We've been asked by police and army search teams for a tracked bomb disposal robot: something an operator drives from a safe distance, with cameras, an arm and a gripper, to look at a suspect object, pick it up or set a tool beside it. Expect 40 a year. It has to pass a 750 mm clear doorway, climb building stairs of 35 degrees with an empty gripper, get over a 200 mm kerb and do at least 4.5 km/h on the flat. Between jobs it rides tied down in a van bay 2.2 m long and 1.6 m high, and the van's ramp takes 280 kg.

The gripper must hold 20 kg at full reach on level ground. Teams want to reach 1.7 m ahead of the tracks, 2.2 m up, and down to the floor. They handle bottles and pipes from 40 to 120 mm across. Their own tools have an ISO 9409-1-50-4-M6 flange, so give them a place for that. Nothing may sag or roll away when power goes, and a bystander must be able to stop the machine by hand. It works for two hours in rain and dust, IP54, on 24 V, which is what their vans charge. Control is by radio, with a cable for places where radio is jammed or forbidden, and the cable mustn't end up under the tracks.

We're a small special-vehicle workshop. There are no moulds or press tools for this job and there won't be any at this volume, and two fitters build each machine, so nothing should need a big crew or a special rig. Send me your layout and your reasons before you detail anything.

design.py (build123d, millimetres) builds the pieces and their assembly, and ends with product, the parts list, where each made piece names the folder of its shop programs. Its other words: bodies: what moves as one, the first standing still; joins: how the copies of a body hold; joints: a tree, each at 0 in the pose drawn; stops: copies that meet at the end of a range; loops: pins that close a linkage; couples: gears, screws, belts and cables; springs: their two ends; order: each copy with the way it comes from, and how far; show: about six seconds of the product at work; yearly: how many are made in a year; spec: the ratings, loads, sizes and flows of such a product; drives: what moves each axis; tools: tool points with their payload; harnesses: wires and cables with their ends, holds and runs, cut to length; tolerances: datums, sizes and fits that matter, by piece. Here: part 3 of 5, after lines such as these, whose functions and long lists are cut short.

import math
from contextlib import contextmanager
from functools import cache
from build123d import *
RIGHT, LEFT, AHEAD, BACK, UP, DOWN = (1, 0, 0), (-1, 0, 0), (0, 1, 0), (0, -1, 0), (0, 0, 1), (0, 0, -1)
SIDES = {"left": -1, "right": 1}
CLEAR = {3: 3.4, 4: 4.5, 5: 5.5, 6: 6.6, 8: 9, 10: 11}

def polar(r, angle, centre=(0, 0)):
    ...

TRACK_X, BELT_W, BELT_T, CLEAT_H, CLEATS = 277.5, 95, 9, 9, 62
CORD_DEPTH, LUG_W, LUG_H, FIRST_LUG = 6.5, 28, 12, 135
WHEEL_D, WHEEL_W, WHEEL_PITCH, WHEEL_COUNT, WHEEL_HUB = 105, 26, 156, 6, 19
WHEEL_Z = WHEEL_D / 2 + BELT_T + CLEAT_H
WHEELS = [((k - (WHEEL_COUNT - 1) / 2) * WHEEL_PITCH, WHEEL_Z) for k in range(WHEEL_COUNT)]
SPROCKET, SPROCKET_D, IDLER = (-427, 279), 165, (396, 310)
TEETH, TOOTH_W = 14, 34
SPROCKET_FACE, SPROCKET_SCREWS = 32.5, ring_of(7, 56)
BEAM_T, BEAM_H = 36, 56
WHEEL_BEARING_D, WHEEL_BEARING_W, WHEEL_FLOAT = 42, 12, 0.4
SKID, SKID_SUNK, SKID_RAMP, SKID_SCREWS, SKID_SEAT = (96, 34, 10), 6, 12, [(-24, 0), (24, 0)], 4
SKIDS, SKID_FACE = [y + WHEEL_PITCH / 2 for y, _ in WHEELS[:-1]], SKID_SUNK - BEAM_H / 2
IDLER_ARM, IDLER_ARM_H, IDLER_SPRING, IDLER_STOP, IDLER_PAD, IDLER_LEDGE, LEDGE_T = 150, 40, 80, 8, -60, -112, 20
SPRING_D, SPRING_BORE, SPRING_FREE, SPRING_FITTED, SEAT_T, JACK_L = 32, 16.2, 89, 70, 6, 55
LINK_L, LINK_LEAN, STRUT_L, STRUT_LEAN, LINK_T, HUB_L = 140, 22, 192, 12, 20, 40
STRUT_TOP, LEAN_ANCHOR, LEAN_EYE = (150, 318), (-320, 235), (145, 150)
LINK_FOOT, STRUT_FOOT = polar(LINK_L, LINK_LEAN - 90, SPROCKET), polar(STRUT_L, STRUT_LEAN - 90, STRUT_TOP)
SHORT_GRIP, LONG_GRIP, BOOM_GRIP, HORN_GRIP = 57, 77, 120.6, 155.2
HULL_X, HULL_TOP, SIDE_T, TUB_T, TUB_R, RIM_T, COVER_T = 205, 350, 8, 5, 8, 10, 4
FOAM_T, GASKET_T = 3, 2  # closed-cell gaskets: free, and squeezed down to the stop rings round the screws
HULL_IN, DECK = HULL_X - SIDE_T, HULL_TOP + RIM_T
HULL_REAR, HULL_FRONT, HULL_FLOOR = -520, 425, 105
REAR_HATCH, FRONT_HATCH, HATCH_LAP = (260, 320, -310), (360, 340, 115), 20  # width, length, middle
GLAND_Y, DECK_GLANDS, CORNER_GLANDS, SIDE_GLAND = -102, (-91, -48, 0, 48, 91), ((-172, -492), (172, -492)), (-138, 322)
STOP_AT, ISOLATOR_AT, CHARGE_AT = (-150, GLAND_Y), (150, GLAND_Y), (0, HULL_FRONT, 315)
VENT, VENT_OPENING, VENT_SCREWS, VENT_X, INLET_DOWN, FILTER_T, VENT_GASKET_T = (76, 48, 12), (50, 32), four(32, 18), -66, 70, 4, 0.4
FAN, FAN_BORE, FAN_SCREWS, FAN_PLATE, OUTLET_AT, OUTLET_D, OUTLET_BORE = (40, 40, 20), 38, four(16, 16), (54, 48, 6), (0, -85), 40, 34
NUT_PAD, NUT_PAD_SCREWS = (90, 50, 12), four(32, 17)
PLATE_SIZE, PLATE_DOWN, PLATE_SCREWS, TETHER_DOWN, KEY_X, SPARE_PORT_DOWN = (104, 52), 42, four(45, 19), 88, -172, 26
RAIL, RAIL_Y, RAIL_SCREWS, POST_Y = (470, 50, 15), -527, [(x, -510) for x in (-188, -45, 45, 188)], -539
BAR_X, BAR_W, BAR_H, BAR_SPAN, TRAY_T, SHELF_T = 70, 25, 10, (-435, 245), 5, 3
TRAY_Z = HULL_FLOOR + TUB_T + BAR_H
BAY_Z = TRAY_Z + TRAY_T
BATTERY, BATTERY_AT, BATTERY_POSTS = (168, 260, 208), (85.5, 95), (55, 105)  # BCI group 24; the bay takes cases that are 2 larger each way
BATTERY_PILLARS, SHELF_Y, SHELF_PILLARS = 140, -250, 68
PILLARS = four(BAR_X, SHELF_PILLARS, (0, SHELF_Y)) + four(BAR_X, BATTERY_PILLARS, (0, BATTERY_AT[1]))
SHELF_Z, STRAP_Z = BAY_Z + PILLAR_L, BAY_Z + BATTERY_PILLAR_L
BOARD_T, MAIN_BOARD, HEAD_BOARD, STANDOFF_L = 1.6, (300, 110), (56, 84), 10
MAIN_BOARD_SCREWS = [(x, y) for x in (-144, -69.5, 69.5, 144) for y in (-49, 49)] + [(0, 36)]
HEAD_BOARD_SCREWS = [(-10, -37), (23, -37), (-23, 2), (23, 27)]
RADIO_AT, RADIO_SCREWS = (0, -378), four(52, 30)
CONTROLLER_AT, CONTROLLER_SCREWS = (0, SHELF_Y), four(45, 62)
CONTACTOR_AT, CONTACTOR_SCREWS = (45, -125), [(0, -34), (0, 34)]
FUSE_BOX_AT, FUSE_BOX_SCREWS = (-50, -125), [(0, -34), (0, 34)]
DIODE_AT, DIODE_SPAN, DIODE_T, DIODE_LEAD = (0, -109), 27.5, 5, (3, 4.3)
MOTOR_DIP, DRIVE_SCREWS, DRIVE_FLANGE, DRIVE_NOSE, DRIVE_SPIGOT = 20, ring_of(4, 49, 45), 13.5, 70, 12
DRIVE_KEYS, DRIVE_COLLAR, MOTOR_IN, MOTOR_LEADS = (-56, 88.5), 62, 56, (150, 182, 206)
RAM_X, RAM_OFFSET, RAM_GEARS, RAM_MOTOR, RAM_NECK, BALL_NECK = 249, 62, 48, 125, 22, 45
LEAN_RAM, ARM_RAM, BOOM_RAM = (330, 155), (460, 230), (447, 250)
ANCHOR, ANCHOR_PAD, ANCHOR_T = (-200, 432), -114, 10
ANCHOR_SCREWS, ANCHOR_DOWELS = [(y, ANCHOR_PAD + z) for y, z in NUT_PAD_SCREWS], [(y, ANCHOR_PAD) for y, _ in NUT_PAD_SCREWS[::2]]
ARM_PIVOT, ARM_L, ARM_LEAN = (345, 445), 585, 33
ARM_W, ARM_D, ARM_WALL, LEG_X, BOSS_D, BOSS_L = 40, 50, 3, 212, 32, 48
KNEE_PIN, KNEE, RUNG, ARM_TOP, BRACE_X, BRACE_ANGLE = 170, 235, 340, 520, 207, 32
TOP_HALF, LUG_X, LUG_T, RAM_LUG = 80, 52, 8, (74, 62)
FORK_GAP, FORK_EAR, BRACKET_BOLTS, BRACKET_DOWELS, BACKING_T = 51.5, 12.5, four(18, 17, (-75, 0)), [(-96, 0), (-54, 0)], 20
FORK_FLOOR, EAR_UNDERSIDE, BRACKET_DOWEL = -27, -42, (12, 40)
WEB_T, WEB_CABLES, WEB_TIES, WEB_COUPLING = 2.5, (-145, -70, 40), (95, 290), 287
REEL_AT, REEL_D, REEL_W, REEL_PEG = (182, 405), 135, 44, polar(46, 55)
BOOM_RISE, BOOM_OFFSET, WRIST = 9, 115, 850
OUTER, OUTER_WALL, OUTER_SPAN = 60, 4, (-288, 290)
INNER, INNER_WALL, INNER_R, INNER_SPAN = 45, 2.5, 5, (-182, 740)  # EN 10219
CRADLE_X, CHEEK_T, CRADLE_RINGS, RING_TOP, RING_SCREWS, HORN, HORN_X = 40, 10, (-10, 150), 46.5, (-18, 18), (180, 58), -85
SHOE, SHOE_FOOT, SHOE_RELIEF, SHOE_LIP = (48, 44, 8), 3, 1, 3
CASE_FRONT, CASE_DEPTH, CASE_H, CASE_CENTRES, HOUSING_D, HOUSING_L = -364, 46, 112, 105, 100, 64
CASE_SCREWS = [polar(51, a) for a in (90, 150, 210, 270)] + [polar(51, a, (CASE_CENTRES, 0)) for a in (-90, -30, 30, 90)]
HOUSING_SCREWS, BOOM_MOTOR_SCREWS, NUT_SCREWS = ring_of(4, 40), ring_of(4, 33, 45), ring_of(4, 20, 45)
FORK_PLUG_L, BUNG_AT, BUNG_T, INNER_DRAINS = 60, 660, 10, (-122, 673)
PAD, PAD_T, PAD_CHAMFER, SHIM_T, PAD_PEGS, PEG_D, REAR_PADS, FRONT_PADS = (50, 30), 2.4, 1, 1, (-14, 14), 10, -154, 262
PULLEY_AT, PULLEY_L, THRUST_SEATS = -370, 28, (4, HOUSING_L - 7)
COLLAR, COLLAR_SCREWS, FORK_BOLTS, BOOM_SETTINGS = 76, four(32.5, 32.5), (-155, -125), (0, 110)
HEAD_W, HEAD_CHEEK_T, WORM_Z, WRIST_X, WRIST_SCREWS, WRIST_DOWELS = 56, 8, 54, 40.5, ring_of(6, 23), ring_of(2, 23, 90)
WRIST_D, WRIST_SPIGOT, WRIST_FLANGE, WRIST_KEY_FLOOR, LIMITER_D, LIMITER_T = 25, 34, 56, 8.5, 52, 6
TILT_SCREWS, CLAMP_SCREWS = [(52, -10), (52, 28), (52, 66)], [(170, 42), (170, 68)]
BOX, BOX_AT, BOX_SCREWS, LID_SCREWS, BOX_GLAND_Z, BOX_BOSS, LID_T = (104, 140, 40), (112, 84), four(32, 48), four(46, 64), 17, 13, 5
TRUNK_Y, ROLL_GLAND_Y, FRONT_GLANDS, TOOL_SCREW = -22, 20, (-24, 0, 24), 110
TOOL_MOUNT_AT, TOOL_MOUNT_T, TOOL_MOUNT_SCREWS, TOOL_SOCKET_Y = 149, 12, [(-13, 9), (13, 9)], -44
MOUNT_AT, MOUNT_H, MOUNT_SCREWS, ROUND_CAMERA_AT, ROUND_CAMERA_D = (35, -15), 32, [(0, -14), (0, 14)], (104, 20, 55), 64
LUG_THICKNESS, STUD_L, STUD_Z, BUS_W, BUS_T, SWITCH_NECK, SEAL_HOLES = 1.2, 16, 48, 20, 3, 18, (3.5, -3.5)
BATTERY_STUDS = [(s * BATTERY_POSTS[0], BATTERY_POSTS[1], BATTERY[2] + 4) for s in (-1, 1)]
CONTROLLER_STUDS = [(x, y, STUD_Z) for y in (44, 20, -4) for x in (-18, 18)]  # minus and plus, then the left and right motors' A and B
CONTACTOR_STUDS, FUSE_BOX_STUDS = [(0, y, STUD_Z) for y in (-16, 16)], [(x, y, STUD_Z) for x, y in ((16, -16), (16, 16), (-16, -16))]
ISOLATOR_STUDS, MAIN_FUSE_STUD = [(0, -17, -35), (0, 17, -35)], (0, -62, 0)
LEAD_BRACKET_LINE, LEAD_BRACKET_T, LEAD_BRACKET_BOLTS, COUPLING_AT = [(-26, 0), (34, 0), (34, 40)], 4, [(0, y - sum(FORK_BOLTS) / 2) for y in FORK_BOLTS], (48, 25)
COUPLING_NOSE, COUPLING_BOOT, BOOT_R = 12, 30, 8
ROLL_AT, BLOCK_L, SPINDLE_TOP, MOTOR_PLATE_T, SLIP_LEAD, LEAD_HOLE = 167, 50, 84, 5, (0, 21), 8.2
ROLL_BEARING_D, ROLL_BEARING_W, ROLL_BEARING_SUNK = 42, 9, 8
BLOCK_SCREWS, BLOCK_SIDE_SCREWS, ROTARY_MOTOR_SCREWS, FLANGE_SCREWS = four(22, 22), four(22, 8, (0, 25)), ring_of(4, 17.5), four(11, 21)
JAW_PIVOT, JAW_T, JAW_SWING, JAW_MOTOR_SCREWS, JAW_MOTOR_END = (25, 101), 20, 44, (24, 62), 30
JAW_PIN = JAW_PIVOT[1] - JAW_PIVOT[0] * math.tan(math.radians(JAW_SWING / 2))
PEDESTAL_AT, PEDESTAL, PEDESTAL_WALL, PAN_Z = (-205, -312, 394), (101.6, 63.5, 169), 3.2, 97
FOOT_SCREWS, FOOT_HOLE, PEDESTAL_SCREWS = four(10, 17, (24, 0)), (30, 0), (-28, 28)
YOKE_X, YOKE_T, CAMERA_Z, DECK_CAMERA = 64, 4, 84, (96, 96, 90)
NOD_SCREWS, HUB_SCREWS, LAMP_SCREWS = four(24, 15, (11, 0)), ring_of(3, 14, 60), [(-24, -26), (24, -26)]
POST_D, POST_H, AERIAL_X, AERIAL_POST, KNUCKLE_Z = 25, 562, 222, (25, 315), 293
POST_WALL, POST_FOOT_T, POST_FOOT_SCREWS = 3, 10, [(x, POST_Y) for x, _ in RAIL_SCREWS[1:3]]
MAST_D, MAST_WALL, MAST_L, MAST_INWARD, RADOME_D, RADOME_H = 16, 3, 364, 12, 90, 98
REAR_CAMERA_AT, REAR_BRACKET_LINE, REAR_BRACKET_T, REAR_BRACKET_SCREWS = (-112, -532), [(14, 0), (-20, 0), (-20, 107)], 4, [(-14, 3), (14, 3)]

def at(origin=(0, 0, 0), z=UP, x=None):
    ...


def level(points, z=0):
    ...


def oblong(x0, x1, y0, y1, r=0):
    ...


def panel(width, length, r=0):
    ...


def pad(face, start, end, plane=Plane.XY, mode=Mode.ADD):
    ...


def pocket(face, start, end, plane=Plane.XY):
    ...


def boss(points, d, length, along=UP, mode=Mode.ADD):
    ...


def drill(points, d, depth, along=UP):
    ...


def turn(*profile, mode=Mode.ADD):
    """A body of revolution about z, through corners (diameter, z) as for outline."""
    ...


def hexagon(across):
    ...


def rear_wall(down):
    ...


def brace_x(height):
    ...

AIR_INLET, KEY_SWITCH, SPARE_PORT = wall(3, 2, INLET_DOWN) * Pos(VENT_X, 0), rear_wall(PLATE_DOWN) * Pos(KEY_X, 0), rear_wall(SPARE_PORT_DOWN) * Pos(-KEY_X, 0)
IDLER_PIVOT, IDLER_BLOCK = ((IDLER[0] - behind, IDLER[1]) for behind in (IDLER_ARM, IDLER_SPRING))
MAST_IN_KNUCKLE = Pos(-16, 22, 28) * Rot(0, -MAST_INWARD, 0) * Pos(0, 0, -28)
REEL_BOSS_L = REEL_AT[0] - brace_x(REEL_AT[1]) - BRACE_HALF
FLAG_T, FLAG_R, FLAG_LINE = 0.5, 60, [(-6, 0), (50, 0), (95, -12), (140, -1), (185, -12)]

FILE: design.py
@cache
def make_box_camera():
    with BuildPart() as camera:  # it looks along +z, with y downward
        pad(oblong(-38, 38, -68, 0, 8), -45, 150)
        fillet(camera.edges().group_by(Axis.Z)[0], 4)
        pad(oblong(-40, 40, -70, 2, 9), 142, 225)
        pocket(oblong(-37, 37, -67, -1, 7), 150, 225)
        pocket(oblong(-39, 39, -69, 1) - oblong(-37.4, 37.4, -67.4, -0.6, 7.4), -38, -37)  # the rear cover's seam
        boss([(0, -50, -45)], 9, 2.5, DOWN)  # purge screw
        pocket(Pos(0, -50) * hexagon(4), -47.5, -45.5)
        boss([(38, -18, -25)], 20, 58, RIGHT)
        drill([(0, 0, z) for _, z in MOUNT_SCREWS], 6, 10, BACK)
    return camera.part


@cache
def make_lens(d):
    with BuildPart() as glass:
        turn((0, 0), (d, 0), (d, 3, 1), (0, 3))
    return glass.part


@cache
def make_round_camera():
    with BuildPart() as camera:
        turn((0, 30), (ROUND_CAMERA_D, 30), (ROUND_CAMERA_D, 215, 2), (54, 215), (54, 205), (0, 205))
        boss([(0, 0, 195)], 10, ROUND_CAMERA_D / 2 + 4, BACK)
    return camera.part


@cache
def make_round_camera_cap():
    with BuildPart() as cap:
        turn((0, 3), (20, 3), (24, 0), (ROUND_CAMERA_D, 0, 5), (ROUND_CAMERA_D, 30), (0, 30))
    return cap.part


@cache
def make_deck_camera():
    width, length, height = DECK_CAMERA
    with BuildPart() as camera:
        pad(panel(length, height, 14), -width / 2, width / 2, Plane.YZ)
        fillet([e for f in camera.faces().filter_by(Axis.X) for e in f.edges()], 4)
        boss([(0, length / 2, 0)], 54, 10, AHEAD)
        boss([(-14, -length / 2, 10), (14, -length / 2, -8)], 14, 6, BACK)
        drill(level(LAMP_SCREWS, height / 2), 5, 10, DOWN)
        for s in (-1, 1):
            drill([(s * width / 2, y, z) for z, y in HUB_SCREWS], 3, 7, (-s, 0, 0))
    return camera.part


@cache
def make_deck_lamp():
    with BuildPart() as lamp:
        pad(oblong(-55, 55, 18, 72, 10), -48, 16, Plane.XZ)
        fillet(lamp.faces().sort_by(Axis.Y)[0].edges(), 4)
        pad(oblong(-32, 32, -33, 20, 4), 0, 4)
        pad(oblong(-28, 28, -12, 20, 4), 4, 18)
        pad(oblong(-26, 16, 42, 60, 2), 16, 18, Plane.XZ)
        boss([(42, -16, 36)], 12, 6, BACK)
        drill(level(LAMP_SCREWS), CLEAR[5], 4)
    return lamp.part


@cache
def make_rear_camera():
    with BuildPart() as camera:
        pad(panel(58, 46, 8), 0, 36)
        turn((0, 36), (38, 36), (38, 46, 1), (0, 46))
        boss([(0, 0, 18)], 10, 33, LEFT)
        drill([(x, 0, 0) for x in (-14, 14)], 4, 8)
    return camera.part


@cache
def make_aerial():
    with BuildPart() as aerial:
        turn((0, -9), (10, -9, -0.5), (10, 0), (50, 0), (50, 6), (24, 10), (20, 78, 6), (0, 78))
    return aerial.part


# ---------------------------------------------------------------- Fitting: places, bodies, joins and order

PLACES, BODIES, JOINS, JOINTS, LOOPS, COUPLES, STOPS, SPRINGS, STEPS, FITTING = {}, {"hull": []}, [], [], [], [], [], [], [[]], ["hull"]


def spot(frame, point=(0, 0, 0)):
    return [round(v, 3) for v in (frame * Pos(*point)).position]


def way(frame, along=UP):
    return [round(v, 6) for v in (frame * Pos(*along)).position - frame.position]


def onto(body):
    """What is put from here on belongs to this body."""
    FITTING[0] = body


def put(name, *places, come=UP, travel=40, join=None, inside=False, **how):
    """Fits copies of a piece. come: where they come from, in the piece's own frame; join: (kind, copy, ...); inside: through the front hatch."""
    if inside:
        for place in places:
            first = Vector(way(place, come)) * travel
            x, y, _ = place.position + first
            copy = put(name, place, path=[list(first), [-x, 0, 0], [0, FRONT_HATCH[2] - y, 0], [0, 0, 300]])
        return copy
    copies, ways = [], {}
    for place in places:
        PLACES.setdefault(name, []).append(place)
        copies.append(f"{name}-{len(PLACES[name])}")
        ways.setdefault(tuple(way(place, come)), []).append(copies[-1])
    BODIES.setdefault(FITTING[0], []).extend(copies)
    JOINS.extend([copy, other, join[0]] for copy in copies for other in (join or ())[1:])
    STEPS[-1].extend({"put": some, **(how or {"from": list(side), "travel": travel})} for side, some in ways.items())
    return copies[0]


@contextmanager
def bench(name, come=UP, travel=100, **how):
    """What is put inside is built aside, and then fitted as one."""
    STEPS.append([])
    yield
    steps = STEPS.pop()
    STEPS[-1] += [{"group": name, "steps": steps}, {"put": ["@" + name], **(how or {"from": list(come), "travel": travel})}]


@contextmanager
def unit(come=UP, travel=60, **how):
    """What is put inside is one bought unit."""
    STEPS.append([])
    yield
    copies = [copy for step in STEPS.pop() for copy in step["put"]]
    STEPS[-1].append({"put": copies, **(how or {"from": list(come), "travel": travel})})


def screws(name, frame, points, head=UP, travel=None, nutted=False, **how):
    """A screw without a lock nut gets thread lock, which also seals the threads that pass through a wall."""
    name += "" if nutted else ", thread lock"
    return put(name, *[frame * at(p, head) for p in points], travel=travel or int(name.split(",")[0].split("x")[-1]) + 3, **how)


def end_screw(place, **how):
    put("Hub washer", place, travel=10, **how)
    put("Hub screw M10x20, thread lock", place * Pos(0, 0, 2.5), travel=23, **how)


def circlip(shaft, place):
    put(f"Circlip {shaft}", place, travel=5)


def terminal_nuts(frame, points, out=UP, under=LUG_THICKNESS, travel=25):
    # The nuts come with their unit, and are tightened on the lugs when the wiring goes in
    for point in points:
        nut = frame * at(point, out) * Pos(0, 0, under)
        put("Terminal cap", nut, travel=travel, join=("press", put("Terminal nut", nut, travel=travel)))


def bonded_seals(d, *places):
    for place in places:
        with unit(way(place), 40):
            put(f"Bonded seal M{d}", place)
            put(f"Bonded seal lip M{d}", place)


def pin(name, place, grip):
    put(name, place, come=DOWN, travel=grip + 8)
    circlip(20, place * Pos(0, 0, grip))


def bearing(size, place, housing, inner_body, travel=40):
    """Fits a sealed (2RS) bearing from its own +z, and gives its inner ring. housing: what it is pressed into, or None where its outer ring slides."""
    outer_body = FITTING[0]
    with unit(way(place), travel):
        put(f"Bearing {size} outer", place, join=housing and ("press", housing))
        onto(inner_body)
        inner = put(f"Bearing {size} inner", place)
    onto(outer_body)
    return inner


def joint(name, kind, on, moves, frame, axis=UP, **more):
    JOINTS.append({"name": name, "type": kind, "on": on, "moves": moves, "at": spot(frame), "axis": way(frame, axis), **more})


def beside(s, x, point, angle=0):
    """A place on side s, with z pointing outward and x at an angle above forward."""
    return at((s * x, *point), (s, 0, 0), (0, *polar(1, angle)))


def fit_ram(piece, name, closed, base, tip, on, to, ball=False):
    """An actuator between two pins, with its joints; gives its frame."""
    along = Vector(tip) - Vector(base)
    frame = at(base, along.normalized(), tuple(Vector(RIGHT).cross(along)))
    onto(f"{name} case")
    put(piece, frame)
    onto(f"{name} rod")
    put(f"{piece} rod", frame * Pos(0, 0, along.length - closed))
    joint(f"{name} swing", "ball" if ball else "hinge", on, f"{name} case", frame, UP if ball else AHEAD)
    joint(f"{name} stroke", "slide", f"{name} case", f"{name} rod", frame)
    LOOPS.append({"between": [f"{name} rod", to], "at": list(tip), "axis": list(RIGHT), **({"type": "ball"} if ball else {})})
    return frame


WORLD = Pos(0, 0, 0)
ARM = Pos(0, *ARM_PIVOT) * Rot(ARM_LEAN, 0, 0)
BOOM = ARM * Pos(0, 0, ARM_L) * Rot(BOOM_RISE - ARM_LEAN, 0, 0)
TUBE = BOOM * at((0, 0, BOOM_OFFSET), AHEAD)
FORK = BOOM * Pos(0, WRIST, BOOM_OFFSET)
HEAD = FORK * Rot(-BOOM_RISE, 0, 0)
HEAD_BOX = HEAD * Pos(0, *BOX_AT)
ROLL = HEAD * at((0, ROLL_AT, 0), AHEAD, LEFT)
GRIPPER = ROLL * Pos(0, 0, SPINDLE_TOP)
COLUMN = Pos(*PEDESTAL_AT)
PAN = COLUMN * Pos(0, (PEDESTAL[1] - HEAD_W) / 2 - PEDESTAL_WALL, PAN_Z)
YOKE = PAN * Pos(0, 0, SPINDLE_TOP)
CAMERA = YOKE * Pos(0, 0, CAMERA_Z)
KNUCKLE = Pos(AERIAL_X - AERIAL_POST[0] / 2, POST_Y, DECK + RAIL[2] + KNUCKLE_Z)  # upright fore and aft, so that the boom's tail passes ahead of the radome
MAST = KNUCKLE * MAST_IN_KNUCKLE
LEAD_BRACKETS = [ARM * at((WEB_CABLES[1] - COUPLING_AT[0], ARM_D / 2 + WEB_T, WEB_COUPLING), AHEAD), FORK * at((0, sum(FORK_BOLTS) / 2, -INNER / 2), DOWN, LEFT)]
COUPLINGS = [bracket * at((COUPLING_AT[0], LEAD_BRACKET_LINE[1][0] - LEAD_BRACKET_T, COUPLING_AT[1]), AHEAD) for bracket in LEAD_BRACKETS]
BOOTS = [(coupling * Pos(0, 0, -COUPLING_BOOT)).position for coupling in COUPLINGS]
COIL_ENDS = [boot + (other - boot).normalized() * BOOT_R for boot, other in zip(BOOTS, BOOTS[::-1])]

def fit_hull():
    # Drive housings, studs, idler blocks and brackets are bedded on the hull with flange sealant, which is not drawn
    tub = put("Hull tub", WORLD)  # MIG fillets, watertight
    put("Floor bar", *[Pos(s * BAR_X, 0, HULL_FLOOR + TUB_T) for s in (-1, 1)], travel=260, join=("weld", tub))
    fan = AIR_INLET * at((0, 0, -TUB_T), DOWN)
    put("Fan plate", fan, join=("weld", tub))
    brackets = [Pos(s * LEG_X, *ARM_PIVOT) * Rot(0, 0, 90 - 90 * s) for s in (-1, 1)]
    for side, s in SIDES.items():
        with bench(f"{side} hull side", (s, 0, 0), 40):
            plate = put("Hull side", at((s * (HULL_X - SIDE_T / 2) - SIDE_T / 2, 0, 0), RIGHT), join=("weld", tub))
            put("Nut pad", beside(-s, -HULL_IN, (ANCHOR[0], ANCHOR[1] + ANCHOR_PAD)), beside(-s, -HULL_IN, (IDLER_BLOCK[0], IDLER_BLOCK[1] + IDLER_PAD), 90), join=("weld", plate))
    with bench("deck", UP, 40):
        deck = put("Deck frame", Pos(0, 0, HULL_TOP), join=("weld", tub, "Hull side-1", "Hull side-2"))
        put("Switch plate", *[Pos(*p, DECK) for p in (STOP_AT, ISOLATOR_AT)], join=("weld", deck))
        put("Backing plate", *[bracket * Pos(0, 0, HULL_TOP - ARM_PIVOT[1]) for bracket in brackets], come=DOWN, join=("weld", deck))
    bonded_seals(4, *[rear_wall(PLATE_DOWN) * Pos(*p) for p in PLATE_SCREWS])
    put("Data plate", rear_wall(PLATE_DOWN) * Pos(0, 0, 1))
    screws("Button screw M4x8", rear_wall(PLATE_DOWN), level(PLATE_SCREWS, 3))
    put("Tether socket", rear_wall(TETHER_DOWN))
    with unit(way(KEY_SWITCH), 30):
        put("Key switch", KEY_SWITCH)
        put("Safety key", KEY_SWITCH)
    put("Charging socket", at(CHARGE_AT, AHEAD))
    put("Blanking plug", SPARE_PORT)
    # Against both mats the fan blows 1.6 m3/h of fresh air in at the nose and out through the front cover: EN 62485-2 asks 0.34 for twelve 70 Ah cells on boost charge
    with unit(way(AIR_INLET), 40):
        put("Battery vent", AIR_INLET)
        put("Vent filter", AIR_INLET)
        put("Vent gasket", AIR_INLET)
    screws("Button screw M4x8", AIR_INLET, level(VENT_SCREWS, 3))
    put("Vent fan", fan * Pos(0, 0, FAN_PLATE[2]), travel=130, inside=True)
    screws("Cap screw M3x25", fan, level(FAN_SCREWS, FAN_PLATE[2] + FAN[2]), inside=True)
    put("Large gland", *[Pos(x, GLAND_Y, DECK) for x in DECK_GLANDS], *[beside(s, HULL_X, SIDE_GLAND) for s in (-1, 1)])
    put("Small gland", *[Pos(*p, DECK) for p in CORNER_GLANDS])
    for s, bracket in zip((-1, 1), brackets):  # the brackets are lined up on the arm, and then dowelled
        fit = ("press", put("Arm bracket", bracket))
        screws("Cap screw M10x50", bracket, level(BRACKET_BOLTS, DECK + 20 - ARM_PIVOT[1]))
        put("Bracket dowel", *[bracket * Pos(*p, DECK + 20 - BRACKET_DOWEL[1] - ARM_PIVOT[1]) for p in BRACKET_DOWELS], join=fit)
        for name, point in (("Strut stud", STRUT_TOP), ("Pivot stud", LEAN_ANCHOR), ("Idler stud", IDLER_PIVOT)):
            put(name, beside(s, HULL_X, point))
            end_screw(beside(-s, -HULL_IN, point), inside=True)


def fit_anchor():
    with bench("anchor", UP, 160):
        put("Anchor shaft", at((0, *ANCHOR), RIGHT))
        for s in (-1, 1):
            put("Anchor bracket", at((s * (HULL_X + ANCHOR_T / 2) - ANCHOR_T / 2, *ANCHOR), RIGHT), come=(0, 0, s), travel=70)
    for s in (-1, 1):
        screws("Button screw M8x30", Pos(s * (HULL_X + ANCHOR_T), *ANCHOR), [(0, *p) for p in ANCHOR_SCREWS], (s, 0, 0))
        put("Anchor dowel", *[Pos(0, *ANCHOR) * beside(s, HULL_IN, p) for p in ANCHOR_DOWELS], join=("press", f"Anchor bracket-{1 + (s > 0)}"))


def fit_wheel_pair(name, body, place):
    """Two wheels on a live axle, whose bearings float in a beam or an idler arm; gives the outer wheel."""
    faces = [place * at((0, 0, k * BEAM_T / 2), (0, 0, k)) for k in (1, -1)]
    onto(body)
    first = bearing(6004, faces[0] * Pos(0, 0, -WHEEL_BEARING_W), None, name)
    onto(name)
    axle = put("Wheel axle", place, come=DOWN, travel=60, join=("press", first))
    onto(body)
    JOINS.append([bearing(6004, faces[1] * Pos(0, 0, -WHEEL_BEARING_W), None, name), axle, "press"])
    onto(name)
    wheel = put("Road wheel", *faces, travel=25)
    for face in faces:
        end_screw(face * Pos(0, 0, WHEEL_HUB))
    joint(name, "hinge", body, name, Pos(place.position), LEFT)
    return wheel


def fit_drive(side, s):
    track, frame = f"{side} track", beside(s, HULL_X, SPROCKET, -MOTOR_DIP)
    keyed = beside(s, HULL_X, SPROCKET, FIRST_LUG)
    with bench(f"{side} drive", (s, 0, 0)):
        onto("hull")
        housing = put("Drive housing", frame)
        ring = bearing(6005, frame * Pos(0, 0, DRIVE_COLLAR - 12), housing, track)
        onto(track)
        shaft = put("Drive shaft", keyed, travel=150, join=("press", ring))  # a tube through the empty inboard seat backs the inner ring
        onto("hull")  # a stepped sleeve presses both rings of the inboard bearing at once
        JOINS.append([bearing(6005, frame * at(z=DOWN), housing, track, 80), shaft, "press"])
        onto(track)
        circlip(25, frame * at((0, 0, -DRIVE_SPIGOT - 0.1), DOWN))
        onto("hull")
        put("Shaft seal", frame * at((0, 0, DRIVE_NOSE - 0.5), DOWN), come=DOWN, travel=50, join=("press", housing))
        onto(track)
        put("Key 8x7x28", *[keyed * at((8.5, 0, z), RIGHT) for z in DRIVE_KEYS], travel=10, join=("press", shaft))
    with unit(path=[[-s * 72, 0, 0], [0, 20, 0], [0, 0, 260]]):  # down through the rear hatch
        onto("hull")
        put("Track motor", frame * Pos(0, 0, -SIDE_T))
        onto(track)
        put("Track motor output", keyed * Pos(0, 0, -SIDE_T))
    onto("hull")
    screws("Cap screw M8x25", frame, level(DRIVE_SCREWS, 5))
    joint(track, "hinge", "hull", track, Pos(frame.position), LEFT)


def fit_idler(side, s):
    """The jack screw is run in once the belt is on, until the spring has its fitted length; gives the outer wheel."""
    arm, out, reach = f"{side} idler arm", (s, 0, 0), TRACK_X - HULL_X
    block, frame = beside(s, HULL_X, IDLER_BLOCK, 90), at((s * TRACK_X, *IDLER), RIGHT)
    onto("hull")
    holder = put("Idler block", block)
    screws("Cap screw M8x35", block, [(IDLER_PAD + x, y, 16) for x, y in NUT_PAD_SCREWS])
    with bench(arm, out):
        onto(arm)
        fit = ("press", put("Idler arm", frame))
        put("Flanged bush", *[frame * at((-IDLER_ARM, 0, k * BEAM_T / 2), (0, 0, k)) for k in (-1, 1)], join=fit)
        stop = put("Idler stop pin", frame * at((-IDLER_SPRING, IDLER_STOP, s * BEAM_T / 2), (0, 0, -s)), join=fit)
        put("Spring guide", frame * at((-IDLER_SPRING, 14 - IDLER_ARM_H / 2, 0), BACK), join=fit)
        wheel = fit_wheel_pair(f"{side} idler", arm, beside(s, TRACK_X, IDLER))
    joint(arm, "hinge", "hull", arm, Pos(s * TRACK_X, *IDLER_PIVOT), RIGHT, range=[-6, 0])  # mid lean takes -3.6; with the belt off the pin stops it at 7
    STOPS.extend([{"joint": arm, "at": -6, "between": [stop, holder]}, {"joint": arm, "at": 0, "between": [wheel, f"Track belt-{1 + (s > 0)}"]}])
    onto("hull")
    circlip(20, beside(s, TRACK_X + BEAM_T / 2 + 1.7, IDLER_PIVOT))
    foot = Pos(s * TRACK_X, *IDLER_BLOCK) * Pos(0, 0, -IDLER_ARM_H / 2 - SPRING_FITTED)
    spring = put("Idler spring", foot, path=[[0, 0, -13], [s * 80, 0, 0]])
    SPRINGS.append({"copy": spring, "from": ["hull", spot(foot)], "to": [arm, spot(foot, (0, 0, SPRING_FITTED))]})
    put("Spring seat", foot, path=[[0, 0, -11], [s * 80, 0, 0]])
    put("Thin nut M10", block * at((IDLER_LEDGE - LEDGE_T, 0, reach), LEFT))
    put("Jack screw", foot * at((0, 0, -1 - JACK_L), DOWN), travel=JACK_L + 5)
    return wheel


def fit_running_gear(side, s):
    link, strut, beam, track, out = f"{side} link", f"{side} strut", f"{side} beam", f"{side} track", (s, 0, 0)
    wheels = {f"{side} idler": fit_idler(side, s)}
    with bench(link, out, 70):
        onto(link)
        frame = beside(s, HULL_X + DRIVE_FLANGE + 0.5, SPROCKET, LINK_LEAN - 90)
        fit = ("press", put("Rear link", frame))
        put("Link bush", frame, join=fit)
        put("Pivot bush", frame * Pos(LINK_L, 0, 0), come=DOWN, join=fit)
        put("Pivot bush", frame * Pos(LINK_L, 0, LINK_T), join=fit)
    joint(f"{side} lean", "hinge", "hull", link, Pos(frame.position), LEFT, range=[-4, 58])
    onto("hull")
    circlip(60, frame * Pos(0, 0, HUB_L + 0.3))
    with bench(strut, out, 60):
        onto(strut)
        frame = beside(-s, -RAM_X - LINK_T / 2, STRUT_TOP, STRUT_LEAN - 90)
        fit = ("press", put("Front strut", frame))
        put("Pivot bush", frame, frame * Pos(STRUT_L, 0, 0), come=DOWN, join=fit)
        put("Pivot bush", frame * Pos(0, 0, LINK_T), frame * Pos(STRUT_L, 0, LINK_T), join=fit)
    joint(strut, "hinge", "hull", strut, Pos(frame.position), LEFT)
    joint(beam, "hinge", link, beam, Pos(s * RAM_X, *LINK_FOOT), LEFT)
    LOOPS.append({"between": [strut, beam], "at": [s * RAM_X, *STRUT_FOOT], "axis": list(RIGHT)})
    with unit(out):
        fit_ram("Lean actuator", f"{side} lean actuator", LEAN_RAM[0], (s * RAM_X, *LEAN_ANCHOR), (s * RAM_X, *LEAN_EYE), "hull", beam)
    onto("hull")
    for point in (STRUT_TOP, LEAN_ANCHOR):
        circlip(20, beside(s, RAM_X + 10.5, point))
    with bench(beam, out):
        onto(beam)
        put("Wheel beam", at((s * TRACK_X, 0, WHEEL_Z), RIGHT))
        underside = at((s * TRACK_X, 0, WHEEL_Z + SKID_FACE), DOWN, AHEAD)
        put("Track skid", *[underside * Pos(y, 0) for y in SKIDS])
        screws("Button screw M5x16", underside, [(y + u, v, SKID_SEAT) for y in SKIDS for u, v in SKID_SCREWS])
        for k, point in enumerate(WHEELS, 1):
            wheels[f"{side} wheel {k}"] = fit_wheel_pair(f"{side} wheel {k}", beam, beside(s, TRACK_X, point))
    onto(beam)
    for name, point, grip in (("Long pin", LINK_FOOT, LONG_GRIP), ("Long pin", STRUT_FOOT, LONG_GRIP), ("Short pin", LEAN_EYE, SHORT_GRIP)):
        pin(name, beside(-s, -TRACK_X - BEAM_T / 2, point), grip)

    onto(track)
    frame = beside(s, TRACK_X, SPROCKET, FIRST_LUG)
    with bench(f"{side} sprocket", out):
        sprocket = put("Sprocket", frame)
        put("Sprocket ring", frame * at((0, 0, -TOOTH_W / 2), DOWN))
        screws("Cap screw M6x60", frame, level(SPROCKET_SCREWS, SPROCKET_FACE))
    end_screw(frame * Pos(0, 0, SPROCKET_FACE))
    # The belt is endless: it is laid on with the idler let down and the outer front wheels unscrewed, not wound
    onto("hull")
    belt = put("Track belt", at((s * TRACK_X, 0, 0), RIGHT), in_place="wound")
    COUPLES.extend({"follows": name, "drive": track, "between": [wheel, sprocket], "belt": belt} for name, wheel in wheels.items())


def fit_electrics():
    onto("hull")
    with bench("power tray", path=[[0, 0, 100], [0, 365, 0], [0, 0, 200]]):  # its bars and leads are bolted on before it goes in
        put("Power tray", Pos(0, 0, TRAY_Z))
        for name, centre, points in (("Radio", RADIO_AT, RADIO_SCREWS), ("Track controller", CONTROLLER_AT, CONTROLLER_SCREWS),
                                     ("Contactor", CONTACTOR_AT, CONTACTOR_SCREWS), ("Fuse box", FUSE_BOX_AT, FUSE_BOX_SCREWS)):
            put(name, Pos(*centre, BAY_Z))
            screws("Button screw M4x8", Pos(*centre, BAY_Z), level(points, 3), travel=60)
        with bench("bus bars"):
            diode, cathode, anode = Pos(*DIODE_AT, BAY_Z + STUD_Z + BUS_T), (0, 0), (0, -DIODE_SPAN)
            put("Return diode", diode)
            put("Diode spacer", diode * Pos(*anode), come=DOWN)
            for name in ("Supply bar", "Drive bar"):
                put(name, Pos(0, 0, BAY_Z + STUD_Z), come=DOWN)
            screws("Cap screw M4x16", diode, [(*cathode, DIODE_T), (*anode, DIODE_LEAD[1])], nutted=True)
            put("Lock nut M4", *[diode * at((*p, -BUS_T), DOWN) for p in (cathode, anode)])
        for centre, points, under in ((CONTACTOR_AT, CONTACTOR_STUDS[:1], BUS_T), (CONTACTOR_AT, CONTACTOR_STUDS[1:], BUS_T + LUG_THICKNESS), (FUSE_BOX_AT, FUSE_BOX_STUDS[:2], BUS_T),
                                      (FUSE_BOX_AT, FUSE_BOX_STUDS[2:], LUG_THICKNESS), (CONTROLLER_AT, CONTROLLER_STUDS[:1], 2 * LUG_THICKNESS), (CONTROLLER_AT, CONTROLLER_STUDS[1:2], BUS_T)):
            terminal_nuts(Pos(*centre, BAY_Z), points, under=under)
    terminal_nuts(Pos(*CONTROLLER_AT, BAY_Z), CONTROLLER_STUDS[2:], travel=220)
    put("Battery tray", Pos(0, BATTERY_AT[1], TRAY_Z), path=[[0, 0, 40], [0, 15, 0], [0, 0, 220]])
    put("Set screw M6x25, thread lock", *[Pos(*p, HULL_FLOOR + TUB_T + 26) for p in PILLARS], travel=300)
    put("Pillar", *[Pos(*p, BAY_Z) for p in PILLARS[:4]], travel=250)
    with bench("board shelf", path=[[0, 0, 7], [0, 330, 0], [0, 0, 100]]):
        shelf = Pos(0, SHELF_Y, SHELF_Z)
        put("Standoff", *[shelf * Pos(*p) for p in MAIN_BOARD_SCREWS], come=DOWN, join=("press", put("Board shelf", shelf)))
        put("Main board", shelf * Pos(0, 0, STANDOFF_L))
        screws("Button screw M3x6", shelf, level(MAIN_BOARD_SCREWS, STANDOFF_L + BOARD_T))
    screws("Button screw M6x16", WORLD, level(PILLARS[:4], SHELF_Z + SHELF_T), travel=120)
    put("Battery pillar", *[Pos(*p, BAY_Z) for p in PILLARS[4:]], travel=250)
    put("Emergency stop button", Pos(*STOP_AT, DECK + COVER_T))
    put("Stop contacts", Pos(*STOP_AT, HULL_TOP), come=DOWN, travel=16, inside=True)
    put("Isolator knob", Pos(*ISOLATOR_AT, DECK + COVER_T))
    with bench("isolator", path=[[0, 0, -16], [0, FRONT_HATCH[2] - GLAND_Y, 0], [0, 0, 150]]):  # it is wired and capped in the hatch, and then pushed up on its knob
        put("Isolator", Pos(*ISOLATOR_AT, HULL_TOP))
        terminal_nuts(Pos(*ISOLATOR_AT, HULL_TOP), ISOLATOR_STUDS, DOWN)
    for side, s in SIDES.items():
        battery, (inner, outer) = Pos(s * BATTERY_AT[0], BATTERY_AT[1], BAY_Z), BATTERY_STUDS[::s]
        put("Battery", battery, travel=250)
        if s > 0:
            put("Main fuse", battery * Pos(*outer))
            terminal_nuts(battery * Pos(*outer), [MAIN_FUSE_STUD])
        terminal_nuts(battery, [inner])
        terminal_nuts(battery, [outer], under=2 * LUG_THICKNESS)  # the outer posts also take the charging leads
        with bench(f"{side} battery strap"):
            strap = Pos(s * BAR_X, BATTERY_AT[1], STRAP_Z)
            put("Battery pad", strap, come=DOWN, join=("glue", put("Battery strap", strap)))
    screws("Button screw M6x16", WORLD, level(PILLARS[4:], STRAP_Z + 5))


def fit_arm():
    onto("arm")
    with bench("lower arm", way(ARM)):  # MIG fillets; the bosses are welded last, on a setting bar, and then reamed in line
        knee = put("Knee tube", ARM * at((0, 0, KNEE), RIGHT, UP))
        middle, braces = (KNEE + ARM_TOP) / 2, []
        for s in (-1, 1):
            leg = put("Arm leg", ARM * Pos(s * LEG_X, 0, 0), come=DOWN, join=("weld", knee))
            put("Arm boss", *[ARM * beside(s, LEG_X, (0, z)) for z in (0, KNEE_PIN)], travel=60, join=("weld", leg))
            braces.append(put("Arm brace", ARM * Rot(0, 0, 90 - 90 * s) * Pos(brace_x(middle), 0, middle) * Rot(0, -BRACE_ANGLE, 0), join=("weld", knee)))
        rung = put("Arm rung", ARM * at((0, 0, RUNG), RIGHT, UP), come=AHEAD, travel=60, join=("weld", *braces))
        top = put("Top tube", ARM * at((0, 0, ARM_TOP), RIGHT, UP), come=RIGHT, join=("weld", *braces))
        put("Boom lug", *[ARM * at((s * (LUG_X + LUG_T / 2), 0, ARM_L), RIGHT) for s in (-1, 1)], come=AHEAD, join=("weld", top))
        put("Ram lug", *[ARM * at((s * (ARM_W + LUG_T) / 2 - LEG_X, *RAM_LUG), (s, 0, 0)) for s in (-1, 1)], join=("weld", "Arm leg-1"))
        put("Arm web", ARM * at((0, ARM_D / 2 + WEB_T, 0), BACK), come=DOWN, join=("weld", knee, rung))
        reel = ARM * at((REEL_AT[0], 0, REEL_AT[1]), RIGHT, UP)
        put("Reel boss", reel * Pos(0, 0, -REEL_BOSS_L), join=("weld", braces[1]))
        for s, sleeve in ((-1, "Arm boss-1"), (1, "Arm boss-3")):
            put("Flanged bush", *[ARM * at((s * LEG_X + k * BOSS_L / 2, 0, 0), (k, 0, 0)) for k in (-1, 1)], join=("press", sleeve))
            put("Knee pin", ARM * beside(s, LEG_X, (0, KNEE_PIN)), travel=60)
            end_screw(ARM * beside(-s, BOSS_L / 2 - LEG_X, (0, KNEE_PIN)))
            for member, x, z in ((knee, LEG_X + ARM_W / 2, KNEE), (top, TOP_HALF, ARM_TOP)):
                put("Tube plug", ARM * at((s * x, 0, z), (s, 0, 0), UP), join=("press", member))
        face = ARM * at((0, 0, ARM_TOP - ARM_W / 2), DOWN)
        put("Rivet nut", face, join=("crimp", top))
        put("Cable clip", face * Pos(0, 0, 1), travel=20)
        screws("Button screw M5x16", face, [(0, 0, 4)])
        put("Lead bracket", LEAD_BRACKETS[0])
        screws("Cap screw M8x20", LEAD_BRACKETS[0], level(LEAD_BRACKET_BOLTS, -WEB_T), DOWN, nutted=True)
        put("Lock nut M8", *[LEAD_BRACKETS[0] * Pos(*p, LEAD_BRACKET_T) for p in LEAD_BRACKET_BOLTS])
        put("Wave washer", reel)
        onto("reel")
        put("Winding peg", reel * Pos(*REEL_PEG, REEL_W - 27), join=("press", put("Reel", reel * Pos(0, 0, 1))))
        onto("arm")
        put("Reel screw", reel, travel=70)
    joint("arm", "hinge", "hull", "arm", ARM, LEFT, range=[-6, 85])  # the actuators close at -6, before the boom's tail meets mast or post
    joint("reel", "hinge", "arm", "reel", reel, holds_by=["Wave washer-1", "Reel-1"])
    for side, s in SIDES.items():
        onto("hull")
        pin("Long pin", beside(-s, -LEG_X - FORK_GAP / 2 - FORK_EAR, ARM_PIVOT), LONG_GRIP)
        with unit((s, 0, 0)):
            fit_ram("Arm actuator", f"{side} arm actuator", ARM_RAM[0], (s * RAM_X, *ANCHOR), spot(ARM, (s * RAM_X, 0, KNEE_PIN)), "hull", "arm")
        onto("hull")
        circlip(20, beside(s, RAM_X + 10.5, ANCHOR))
        onto("arm")
        circlip(20, ARM * beside(s, RAM_X + 10.5, (0, KNEE_PIN)))


def fit_telescope():
    ahead, behind = way(TUBE), way(TUBE, DOWN)
    onto("boom")
    outer = put("Outer boom", TUBE)  # TIG fillets
    put("Boom flange", TUBE * Pos(0, 0, OUTER_SPAN[0] - 12), come=DOWN, join=("weld", outer))
    with bench("cradle", ahead, 360):
        put("Cradle cheek", BOOM * at((-CRADLE_X - CHEEK_T, 0, 0), RIGHT))
        for name, z in zip(("Cradle ring", "Clamp ring"), CRADLE_RINGS):
            put(name, TUBE * Pos(0, 0, z), come=RIGHT)
        sleeve = put("Cradle boss", BOOM * at(z=RIGHT))
        put("Cradle cheek", BOOM * at((CRADLE_X, 0, 0), RIGHT))
        for s in (-1, 1):
            screws("Cap screw M6x18", BOOM, [(s * (CRADLE_X + CHEEK_T), y, BOOM_OFFSET + z) for y in CRADLE_RINGS for z in RING_SCREWS], (s, 0, 0))
        shoe = TUBE * at((0, -OUTER / 2, CRADLE_RINGS[1]), BACK)
        put("Clamp shoe", shoe, path=[way(shoe, (0, 0, -10)), way(TUBE, (0, 0, 60))])
    put("Boom collar", TUBE * Pos(0, 0, OUTER_SPAN[1] - 12))
    for s in (-1, 1):
        screws("Set screw M5x8", TUBE, [(s * (OUTER / 2 + 8), 0, OUTER_SPAN[1] - 6)], (s, 0, 0))
    put("Flanged bush", *[BOOM * at((s * (CRADLE_X + CHEEK_T), 0, 0), (s, 0, 0)) for s in (-1, 1)], join=("press", sleeve))
    screws("Hub screw M10x20", TUBE, [(0, -RING_TOP, CRADLE_RINGS[0])], BACK)
    put("Clamp lever", TUBE * at((0, -OUTER / 2 - SHOE[2], CRADLE_RINGS[1]), BACK, DOWN))  # the boom's setting in the cradle takes a key, and is no joint here
    sides = (RIGHT, LEFT, AHEAD, BACK)
    for out in sides:
        place = TUBE * Pos(0, 0, FRONT_PADS) * at(z=out, x=UP) * Pos(0, 0, OUTER / 2 - OUTER_WALL)
        path = [way(place, (0, 0, -3)), way(TUBE, (0, 0, 90))]
        put("Pad shim", place, path=path)
        put("Slide pad", place, path=path, join=("press", outer))
    with bench("inner boom", behind, 1100):
        onto("inner boom")
        inner, plate = put("Inner boom", TUBE), TUBE * Pos(0, 0, INNER_SPAN[0] - 6)
        put("Nut plate", plate, come=DOWN, join=("weld", inner))
        put("Boom bung", TUBE * Pos(0, 0, BUNG_AT), travel=100, join=("press", inner))
        put("Lead nut", plate, come=DOWN)
        screws("Cap screw M4x12", plate, level(NUT_SCREWS, -7), DOWN)
        places = [TUBE * Pos(0, 0, REAR_PADS) * at(z=out, x=UP) * Pos(0, 0, -INNER / 2) for out in sides]
        put("Pad shim", *places, come=DOWN)
        put("Slide pad", *places, come=DOWN, join=("press", inner))
    case, shafts = TUBE * Pos(0, 0, CASE_FRONT), [TUBE * Pos(x, 0, PULLEY_AT) for x in (0, CASE_CENTRES)]
    with bench("screw drive", behind, 525):
        onto("boom")
        housing = put("Screw housing", case)
        front = bearing(7201, case * Pos(0, 0, THRUST_SEATS[1]), housing, "lead screw")
        onto("lead screw")
        put("Thrust collar", case * Pos(0, 0, THRUST_SEATS[1] + 10))
        screw = put("Lead screw", shafts[0], travel=120, join=("press", front))
        put("Screw spacer", case, come=DOWN, travel=110)
        onto("boom")
        JOINS.append([bearing(7201, case * at((0, 0, THRUST_SEATS[0]), DOWN), housing, "lead screw", 60), screw, "press"])
    onto("boom")
    put("Gear case", case, come=DOWN, travel=60)
    screws("Cap screw M6x80", case, level(HOUSING_SCREWS, -8), DOWN)
    with unit(ahead):
        put("Boom motor", case * Pos(CASE_CENTRES, 0, 0))
        onto("boom motor")
        put("Boom motor shaft", shafts[1])
    onto("boom")
    put("Motor washer", *[case * at((CASE_CENTRES + x, y, -8), DOWN) for x, y in BOOM_MOTOR_SCREWS])
    screws("Cap screw M5x16", case * Pos(CASE_CENTRES, 0, 0), level(BOOM_MOTOR_SCREWS, -9), DOWN)
    for body, shaft, place in zip(("lead screw", "boom motor"), ("Lead screw-1", "Boom motor shaft-1"), shafts):
        onto(body)
        put("Key 4x4x18", place * at((3.5, 0, -PULLEY_L / 2), RIGHT), join=("press", shaft), path=[way(place, (6, 0, 0)), way(place, (0, 0, -50))])
        put("Pulley", place, come=DOWN, travel=50)
        put("Plain nut M10, thread lock", place * at((0, 0, -PULLEY_L), DOWN))
        joint(body, "hinge", "boom", body, place)
    onto("boom")
    put("Timing belt", shafts[0], in_place="wound")  # it is endless, and slides on together with both pulleys
    put("Gear case gasket", case * Pos(0, 0, -CASE_DEPTH - FOAM_T), come=DOWN)
    put("Small gasket stop", *[case * at(p, DOWN) for p in level(CASE_SCREWS, -CASE_DEPTH)], travel=10)
    lid = case * Pos(0, 0, -CASE_DEPTH - GASKET_T - COVER_T)
    put("Gear case lid", lid, come=DOWN)
    screws("Button screw M4x12", lid, level(CASE_SCREWS), DOWN)
    mouth = TUBE * Pos(0, 0, OUTER_SPAN[1])
    put("Boom wiper", mouth, travel=470)
    put("Wiper plate", mouth * Pos(0, 0, 2), travel=470)
    screws("Button screw M4x12", mouth, level(COLLAR_SCREWS, 4))
    onto("inner boom")
    put("Wrist fork", FORK, come=AHEAD, travel=80)
    screws("Cap screw M8x60", FORK, [(0, y, INNER / 2) for y in FORK_BOLTS], nutted=True)
    put("Lead bracket", LEAD_BRACKETS[1])
    put("Lock nut M8", *[LEAD_BRACKETS[1] * Pos(*p, LEAD_BRACKET_T) for p in LEAD_BRACKET_BOLTS])


def fit_boom():
    joint("boom", "hinge", "arm", "boom", BOOM, RIGHT, range=[-27, 65])  # all that the actuator's stroke gives
    joint("extend", "slide", "boom", "inner boom", TUBE, range=[-90, 270])
    with bench("boom", way(ARM)):
        fit_telescope()
    COUPLES.append({"follows": "lead screw", "drive": "extend", "ratio": -90, "between": ["Lead screw-1", "Lead nut-1"], "unit": True})
    COUPLES.append({"follows": "boom motor", "drive": "lead screw", "between": ["Pulley-2", "Pulley-1"], "belt": "Timing belt-1"})
    onto("arm")
    pin("Boom pin", BOOM * at((-LUG_X - LUG_T, 0, 0), RIGHT), BOOM_GRIP)
    base, tip = spot(ARM, (-LEG_X, *RAM_LUG)), spot(BOOM, (HORN_X, *HORN))
    with unit(way(ARM, AHEAD), 80):
        fit_ram("Boom actuator", "boom actuator", BOOM_RAM[0], base, tip, "arm", "boom", ball=True)
        for body, point in (("arm", base), ("boom", tip)):
            onto(body)
            put("Boom actuator ball", at(point, RIGHT))
    horn = BOOM * at((0, *HORN), LEFT)
    onto("arm")
    pin("Short pin", ARM * at((-LEG_X - ARM_W / 2 - LUG_T, *RAM_LUG), RIGHT), SHORT_GRIP)
    onto("boom")
    put("Horn collar", horn * Pos(0, 0, CRADLE_X + CHEEK_T), come=RIGHT)
    pin("Horn pin", horn * Pos(0, 0, -CRADLE_X - CHEEK_T), HORN_GRIP)
    for body, place in zip(("arm", "inner boom"), COUPLINGS):
        onto(body)
        put("Lead coupling", place, come=DOWN, travel=20)
    onto("arm")
    start, finish = COIL_ENDS
    coil = put("Coiled lead", Plane(start, z_dir=finish - start).location, in_place="tied")  # it comes with its couplings on and stretches between them, but is drawn at one length
    SPRINGS.append({"copy": coil, "from": ["arm", list(start)], "to": ["inner boom", list(finish)]})


def fit_rotary_joint(frame, fixed, turning, block_turn=0, spindle_turn=0):
    """The joint that rolls the gripper and pans the deck camera. Its leads leave toward +x."""
    onto(fixed)
    block, front, turned = put("Bearing block", frame * Rot(0, 0, block_turn)), frame * Pos(0, 0, BLOCK_L), frame * Rot(0, 0, spindle_turn)
    ring = bearing(6905, front * Pos(0, 0, -ROLL_BEARING_W), block, turning)
    with unit(way(frame)):
        put("Slip ring", front)
        onto(turning)
        rotor = put("Slip ring rotor", front)
    onto(fixed)
    screws("Button screw M4x8", front, level(BLOCK_SCREWS, 2))
    onto(turning)
    spindle = put("Spindle", turned, travel=90, join=("press", ring))  # a tube through the empty rear seat backs the inner ring
    JOINS.append([rotor, spindle, "glue"])  # retaining compound
    onto(fixed)  # the rear bearing is pressed on by its inner ring, with the spindle's flange on the anvil
    JOINS.append([bearing(6905, frame * at((0, 0, ROLL_BEARING_SUNK + ROLL_BEARING_W), DOWN), None, turning), spindle, "press"])
    onto(turning)
    circlip(25, frame * at((0, 0, 7.9), DOWN))
    with bench(f"{turning} motor", way(frame, DOWN), 40):
        onto(fixed)
        put("Motor plate", frame)
        with unit(way(frame, DOWN)):
            put("Rotary motor", frame * Pos(0, 0, -MOTOR_PLATE_T))
            onto(turning)
            put("Rotary motor shaft", turned * Pos(0, 0, -MOTOR_PLATE_T))
        onto(fixed)
        screws("Cap screw M4x12", frame, level(ROTARY_MOTOR_SCREWS))
    screws("Cap screw M4x12", frame, level(BLOCK_SCREWS, -MOTOR_PLATE_T), DOWN)


def fit_gripper():
    onto("gripper")
    body = put("Gripper body", GRIPPER)
    screws("Button screw M5x16", GRIPPER, level(FLANGE_SCREWS, 8))
    put("Long lead bush", GRIPPER * Pos(*SLIP_LEAD, -8), travel=130, join=("glue", body))
    with unit(way(GRIPPER, AHEAD)):
        put("Jaw actuator", GRIPPER)
        onto("jaw rod")
        rod = put("Jaw actuator rod", GRIPPER)
    onto("gripper")
    screws("Button screw M4x10", GRIPPER, [(0, -16, z) for z in JAW_MOTOR_SCREWS], BACK)
    joint("grip", "slide", "gripper", "jaw rod", GRIPPER * Pos(0, 0, 60), range=[0, 20])
    for side, s in SIDES.items():
        frame = GRIPPER * at((-s * JAW_PIVOT[0], 0, JAW_PIVOT[1]), (0, -s, 0), (s, 0, 0))
        with bench(f"{side} jaw", way(frame, LEFT), 50):
            onto(f"{side} jaw")
            put("Jaw pad", frame, come=RIGHT, join=("glue", put("Jaw", frame)))
        onto("gripper")
        put("Jaw pivot", frame * Pos(0, 0, -16), join=("press", body))
        joint(f"{side} jaw", "hinge", "gripper", f"{side} jaw", frame)
        LOOPS.append({"between": [f"{side} jaw", "jaw rod"], "type": "slot", "at": spot(GRIPPER, (0, 0, JAW_PIN)), "axis": way(frame), "along": way(frame, polar(1, -JAW_SWING / 2))})
    onto("jaw rod")
    put("Cross pin", GRIPPER * at((0, -JAW_T / 2, JAW_PIN), AHEAD), join=("press", rod))


ROUND_CAMERA = HEAD * at(ROUND_CAMERA_AT, AHEAD)
HEAD_LID = HEAD_BOX * Pos(0, 0, BOX[2] + GASKET_T)
BOX_CAMERA = HEAD_LID * at((*MOUNT_AT, LID_T + MOUNT_H), AHEAD)

def fit_head():
    half, axis = HEAD_W / 2, FORK * at(z=RIGHT)
    with unit(way(FORK, AHEAD), 100):
        onto("head")
        put("Tilt motor", HEAD)
        onto("inner boom")
        put("Tilt motor output", axis)
    with bench("wrist shaft", RIGHT):
        put("Key 8x7x45", axis * at((WRIST_KEY_FLOOR, 0, 0), RIGHT), travel=10, join=("press", put("Wrist shaft", axis)))
    put("Wrist dowel", *[axis * Pos(*p, WRIST_X - 10) for p in WRIST_DOWELS], join=("press", "Wrist fork-1"))
    screws("Cap screw M5x16", axis, level(WRIST_SCREWS, WRIST_X + 6))
    joint("tilt", "hinge", "inner boom", "head", FORK, RIGHT, range=[-105, 95])  # until head or cable come near the boom
    joint("wrist roll", "hinge", "head", "gripper", ROLL)
    onto("head")
    for s in (1, -1):
        cheek = HEAD * at((s * (half + HEAD_CHEEK_T / 2) - HEAD_CHEEK_T / 2, 0, 0), RIGHT)
        if s > 0:
            with bench("right cheek", RIGHT):
                put("Head cheek", cheek)
                clamp = HEAD * at((ROUND_CAMERA_AT[0], CLAMP_SCREWS[0][0], ROUND_CAMERA_AT[2]), BACK)
                put("Camera clamp", clamp, come=RIGHT)
                screws("Button screw M5x16", HEAD, [(half, *p) for p in CLAMP_SCREWS], LEFT)
            with bench("roll joint", LEFT):
                fit_rotary_joint(ROLL, "head", "gripper")
        else:
            put("Head cheek", cheek, come=DOWN)
        face = s * (half + HEAD_CHEEK_T)
        screws("Cap screw M6x20", HEAD, [(face, *p) for p in TILT_SCREWS], (s, 0, 0))
        screws("Cap screw M5x16", HEAD, [(face, ROLL_AT + y, z) for z, y in BLOCK_SIDE_SCREWS], (s, 0, 0))
    fit_gripper()
    onto("head")
    with unit(AHEAD, 200):
        put("Round camera", ROUND_CAMERA, join=("clamp", "Camera clamp-1"))  # the gripper's camera: the jaws lie 13 to 45 degrees off its axis, and it sees 50
        put("Round camera cap", ROUND_CAMERA)
        put("Round camera lens", ROUND_CAMERA * Pos(0, 0, 205))
    screws("Cap screw M4x20", clamp, [(10, -ROUND_CAMERA_D / 2 - 10, 0)], RIGHT)
    mount = HEAD * Pos(0, TOOL_MOUNT_AT, -half)
    put("Tool mount", mount, come=DOWN)
    for s in (-1, 1):
        screws("Cap screw M6x16", mount, [(s * (half + HEAD_CHEEK_T + 8), *p) for p in TOOL_MOUNT_SCREWS], (s, 0, 0))
    put("Wing screw", HEAD * at((-half - HEAD_CHEEK_T / 2, TOOL_SCREW, -half), DOWN))
    put("Head box", HEAD_BOX)
    bonded_seals(4, *[HEAD_BOX * Pos(*p, 6) for p in BOX_SCREWS])
    screws("Cap screw M4x12", HEAD_BOX, level(BOX_SCREWS, 7))
    put("Head board", HEAD_BOX * Pos(0, 0, BOX_BOSS))
    screws("Button screw M3x6", HEAD_BOX, level(HEAD_BOARD_SCREWS, BOX_BOSS + BOARD_T))
    x, y = BOX[0] / 2, BOX[1] / 2
    put("Large gland", HEAD_BOX * at((-x, TRUNK_Y, BOX_GLAND_Z), LEFT))
    put("Small gland", HEAD_BOX * at((-x, ROLL_GLAND_Y, BOX_GLAND_Z), LEFT), HEAD_BOX * at((x, 0, BOX_GLAND_Z), RIGHT), *[HEAD_BOX * at((u, y, BOX_GLAND_Z), AHEAD) for u in FRONT_GLANDS])
    put("Tool socket", HEAD_BOX * at((x, TOOL_SOCKET_Y, BOX_GLAND_Z), RIGHT))
    put("Head gasket", HEAD_BOX * Pos(0, 0, BOX[2]))
    put("Small gasket stop", *[HEAD_BOX * Pos(*p, BOX[2]) for p in LID_SCREWS], travel=10)
    with bench("head lid"):
        put("Head lid", HEAD_LID)
        put("Camera mount", HEAD_LID * Pos(*MOUNT_AT, LID_T))
        with unit():
            put("Box camera", BOX_CAMERA)
            put("Box camera lens", BOX_CAMERA * Pos(0, -34, 150))
        bonded_seals(6, *[HEAD_LID * Pos(*MOUNT_AT) * at(p, DOWN) for p in level(MOUNT_SCREWS)])
        screws("Cap screw M6x45", HEAD_LID * Pos(*MOUNT_AT), level(MOUNT_SCREWS, -1), DOWN)
    screws("Cap screw M4x12", HEAD_LID, level(LID_SCREWS, LID_T))


NOD = CAMERA * at((-YOKE_X, 0, 0), RIGHT, UP)


def fit_deck_camera():
    onto("hull")
    put("Cable seal", COLUMN * Pos(*FOOT_HOLE, HULL_TOP - PEDESTAL_AT[2]), join=("press", "Deck frame-1"))
    put("Pedestal foot", COLUMN)
    screws("Cap screw M6x30", COLUMN, level(FOOT_SCREWS, -14))
    with bench("pedestal"):
        put("Pedestal cap", COLUMN * Pos(0, 0, PEDESTAL[2]), join=("weld", put("Pedestal", COLUMN)))
        with bench("pan joint", DOWN, 200):
            fit_rotary_joint(PAN, "hull", "yoke", 90, 180)
        screws("Button screw M5x12", COLUMN, [(x, PEDESTAL[1] / 2, PAN_Z + z) for x, z in BLOCK_SIDE_SCREWS], AHEAD)
    for s in (-1, 1):
        screws("Button screw M5x10", COLUMN, [(x, s * PEDESTAL[1] / 2, 7) for x in PEDESTAL_SCREWS], (0, s, 0))
    joint("camera pan", "hinge", "hull", "yoke", PAN, range=[-178, 178])
    joint("camera tilt", "hinge", "yoke", "camera", CAMERA, RIGHT, range=[-55, 55])
    onto("yoke")
    yoke = put("Camera yoke", YOKE)
    screws("Button screw M5x12", YOKE, level(FLANGE_SCREWS, YOKE_T))
    put("Short lead bush", YOKE * Pos(0, -SLIP_LEAD[1], -8), join=("glue", yoke))
    put("Camera bush", CAMERA * at((YOKE_X - YOKE_T + 5.5, 0, 0), LEFT), join=("press", yoke))
    onto("camera")
    hubs = [CAMERA * at((s * DECK_CAMERA[0] / 2, 0, 0), (s, 0, 0), UP) for s in (-1, 1)]
    with bench("deck camera"):
        with unit():
            put("Deck camera", CAMERA)
            put("Deck camera lens", CAMERA * at((0, DECK_CAMERA[1] / 2 + 10, 0), AHEAD))
        for hub in hubs:
            put("Camera hub", hub)
            screws("Button screw M3x8", hub, level(HUB_SCREWS, 3))
    with unit(LEFT):
        put("Nod motor shaft", NOD)
        onto("yoke")
        put("Nod motor", NOD)
    screws("Cap screw M4x30", NOD, level(NOD_SCREWS, -26), DOWN)
    onto("camera")
    put("Camera trunnion", hubs[1], join=("press", "Camera hub-2"))
    screws("Set screw M4x6", hubs[0], [(9, 0, 6.5)], RIGHT)
    screws("Set screw M4x6", hubs[1], [(10, 0, 6.5)], RIGHT)
    top = CAMERA * Pos(0, 0, DECK_CAMERA[2] / 2)
    with unit():
        put("Deck lamp", top)
        put("Deck lamp lens", *[top * at((x, 48, 45), AHEAD) for x in (-25, 25)], join=("glue", "Deck lamp-1"))
    screws("Button screw M5x12", top, level(LAMP_SCREWS, 4))


REAR_BRACKET = Pos(*REAR_CAMERA_AT, DECK + RAIL[2])
REAR_CAMERA = REAR_BRACKET * at((0, REAR_BRACKET_LINE[-1][0], REAR_BRACKET_LINE[-1][1] - 10), BACK)


def fit_rail():
    onto("hull")
    with bench("rear rail"):
        put("Rear rail", Pos(0, RAIL_Y, DECK))
        put("Aerial post", Pos(AERIAL_X, POST_Y, DECK + RAIL[2]))
        screws("Cap screw M10x30", WORLD, [(AERIAL_X, POST_Y, DECK)], DOWN)
    screws("Cap screw M8x25", WORLD, level(RAIL_SCREWS[::3], DECK + RAIL[2]))
    with bench("fairlead post"):
        foot = Pos(0, POST_Y, DECK + RAIL[2])
        post = put("Fairlead post", foot, join=("weld", put("Post foot", foot)))
    for name, points in (("Cap screw M8x35", RAIL_SCREWS[1:3]), ("Cap screw M8x25", POST_FOOT_SCREWS)):
        screws(name, WORLD, level(points, DECK + RAIL[2] + POST_FOOT_T))
    eye = Pos(0, POST_Y, DECK + RAIL[2] + POST_H)
    put("Fairlead eye", eye)
    put("Fairlead pin", eye * at((0, 17.5, -12), BACK), join=("press", post))
    put("Rear camera bracket", REAR_BRACKET)
    screws("Button screw M5x12", REAR_BRACKET, level(REAR_BRACKET_SCREWS, REAR_BRACKET_T))
    with unit(BACK):
        put("Rear camera", REAR_CAMERA)
        put("Rear camera lens", REAR_CAMERA * Pos(0, 0, 46))
    screws("Button screw M4x10", REAR_CAMERA, [(x, 0, -REAR_BRACKET_T) for x, _ in REAR_BRACKET_SCREWS], DOWN)
    put("Mast knuckle", KNUCKLE, come=LEFT)
    screws("Cap screw M8x45", KNUCKLE, [(AERIAL_POST[0], 0, 0)], RIGHT)
    mast, top = put("Mast", MAST), MAST * Pos(0, 0, MAST_L)
    put("Mast ferrule", MAST * Pos(0, 0, 31), travel=MAST_L, join=("press", mast))
    put("Radome base", top)
    screws("Set screw M4x6", MAST, [(0, MAST_D / 2 + 6, z) for z in (15, MAST_L - 13)], AHEAD)
    put("Aerial", top * Pos(0, 0, 9))
    put("Radome", top, travel=110)
    for s in (-1, 1):
        screws("Button screw M3x8", top, [(0, s * RADOME_D / 2, 4.5)], (0, s, 0))
    put("Flag", MAST * Pos(0, -MAST_D / 2 - FLAG_T, MAST_L - 48), come=BACK, join=("glue", mast))  # its hoist is wrapped round the mast
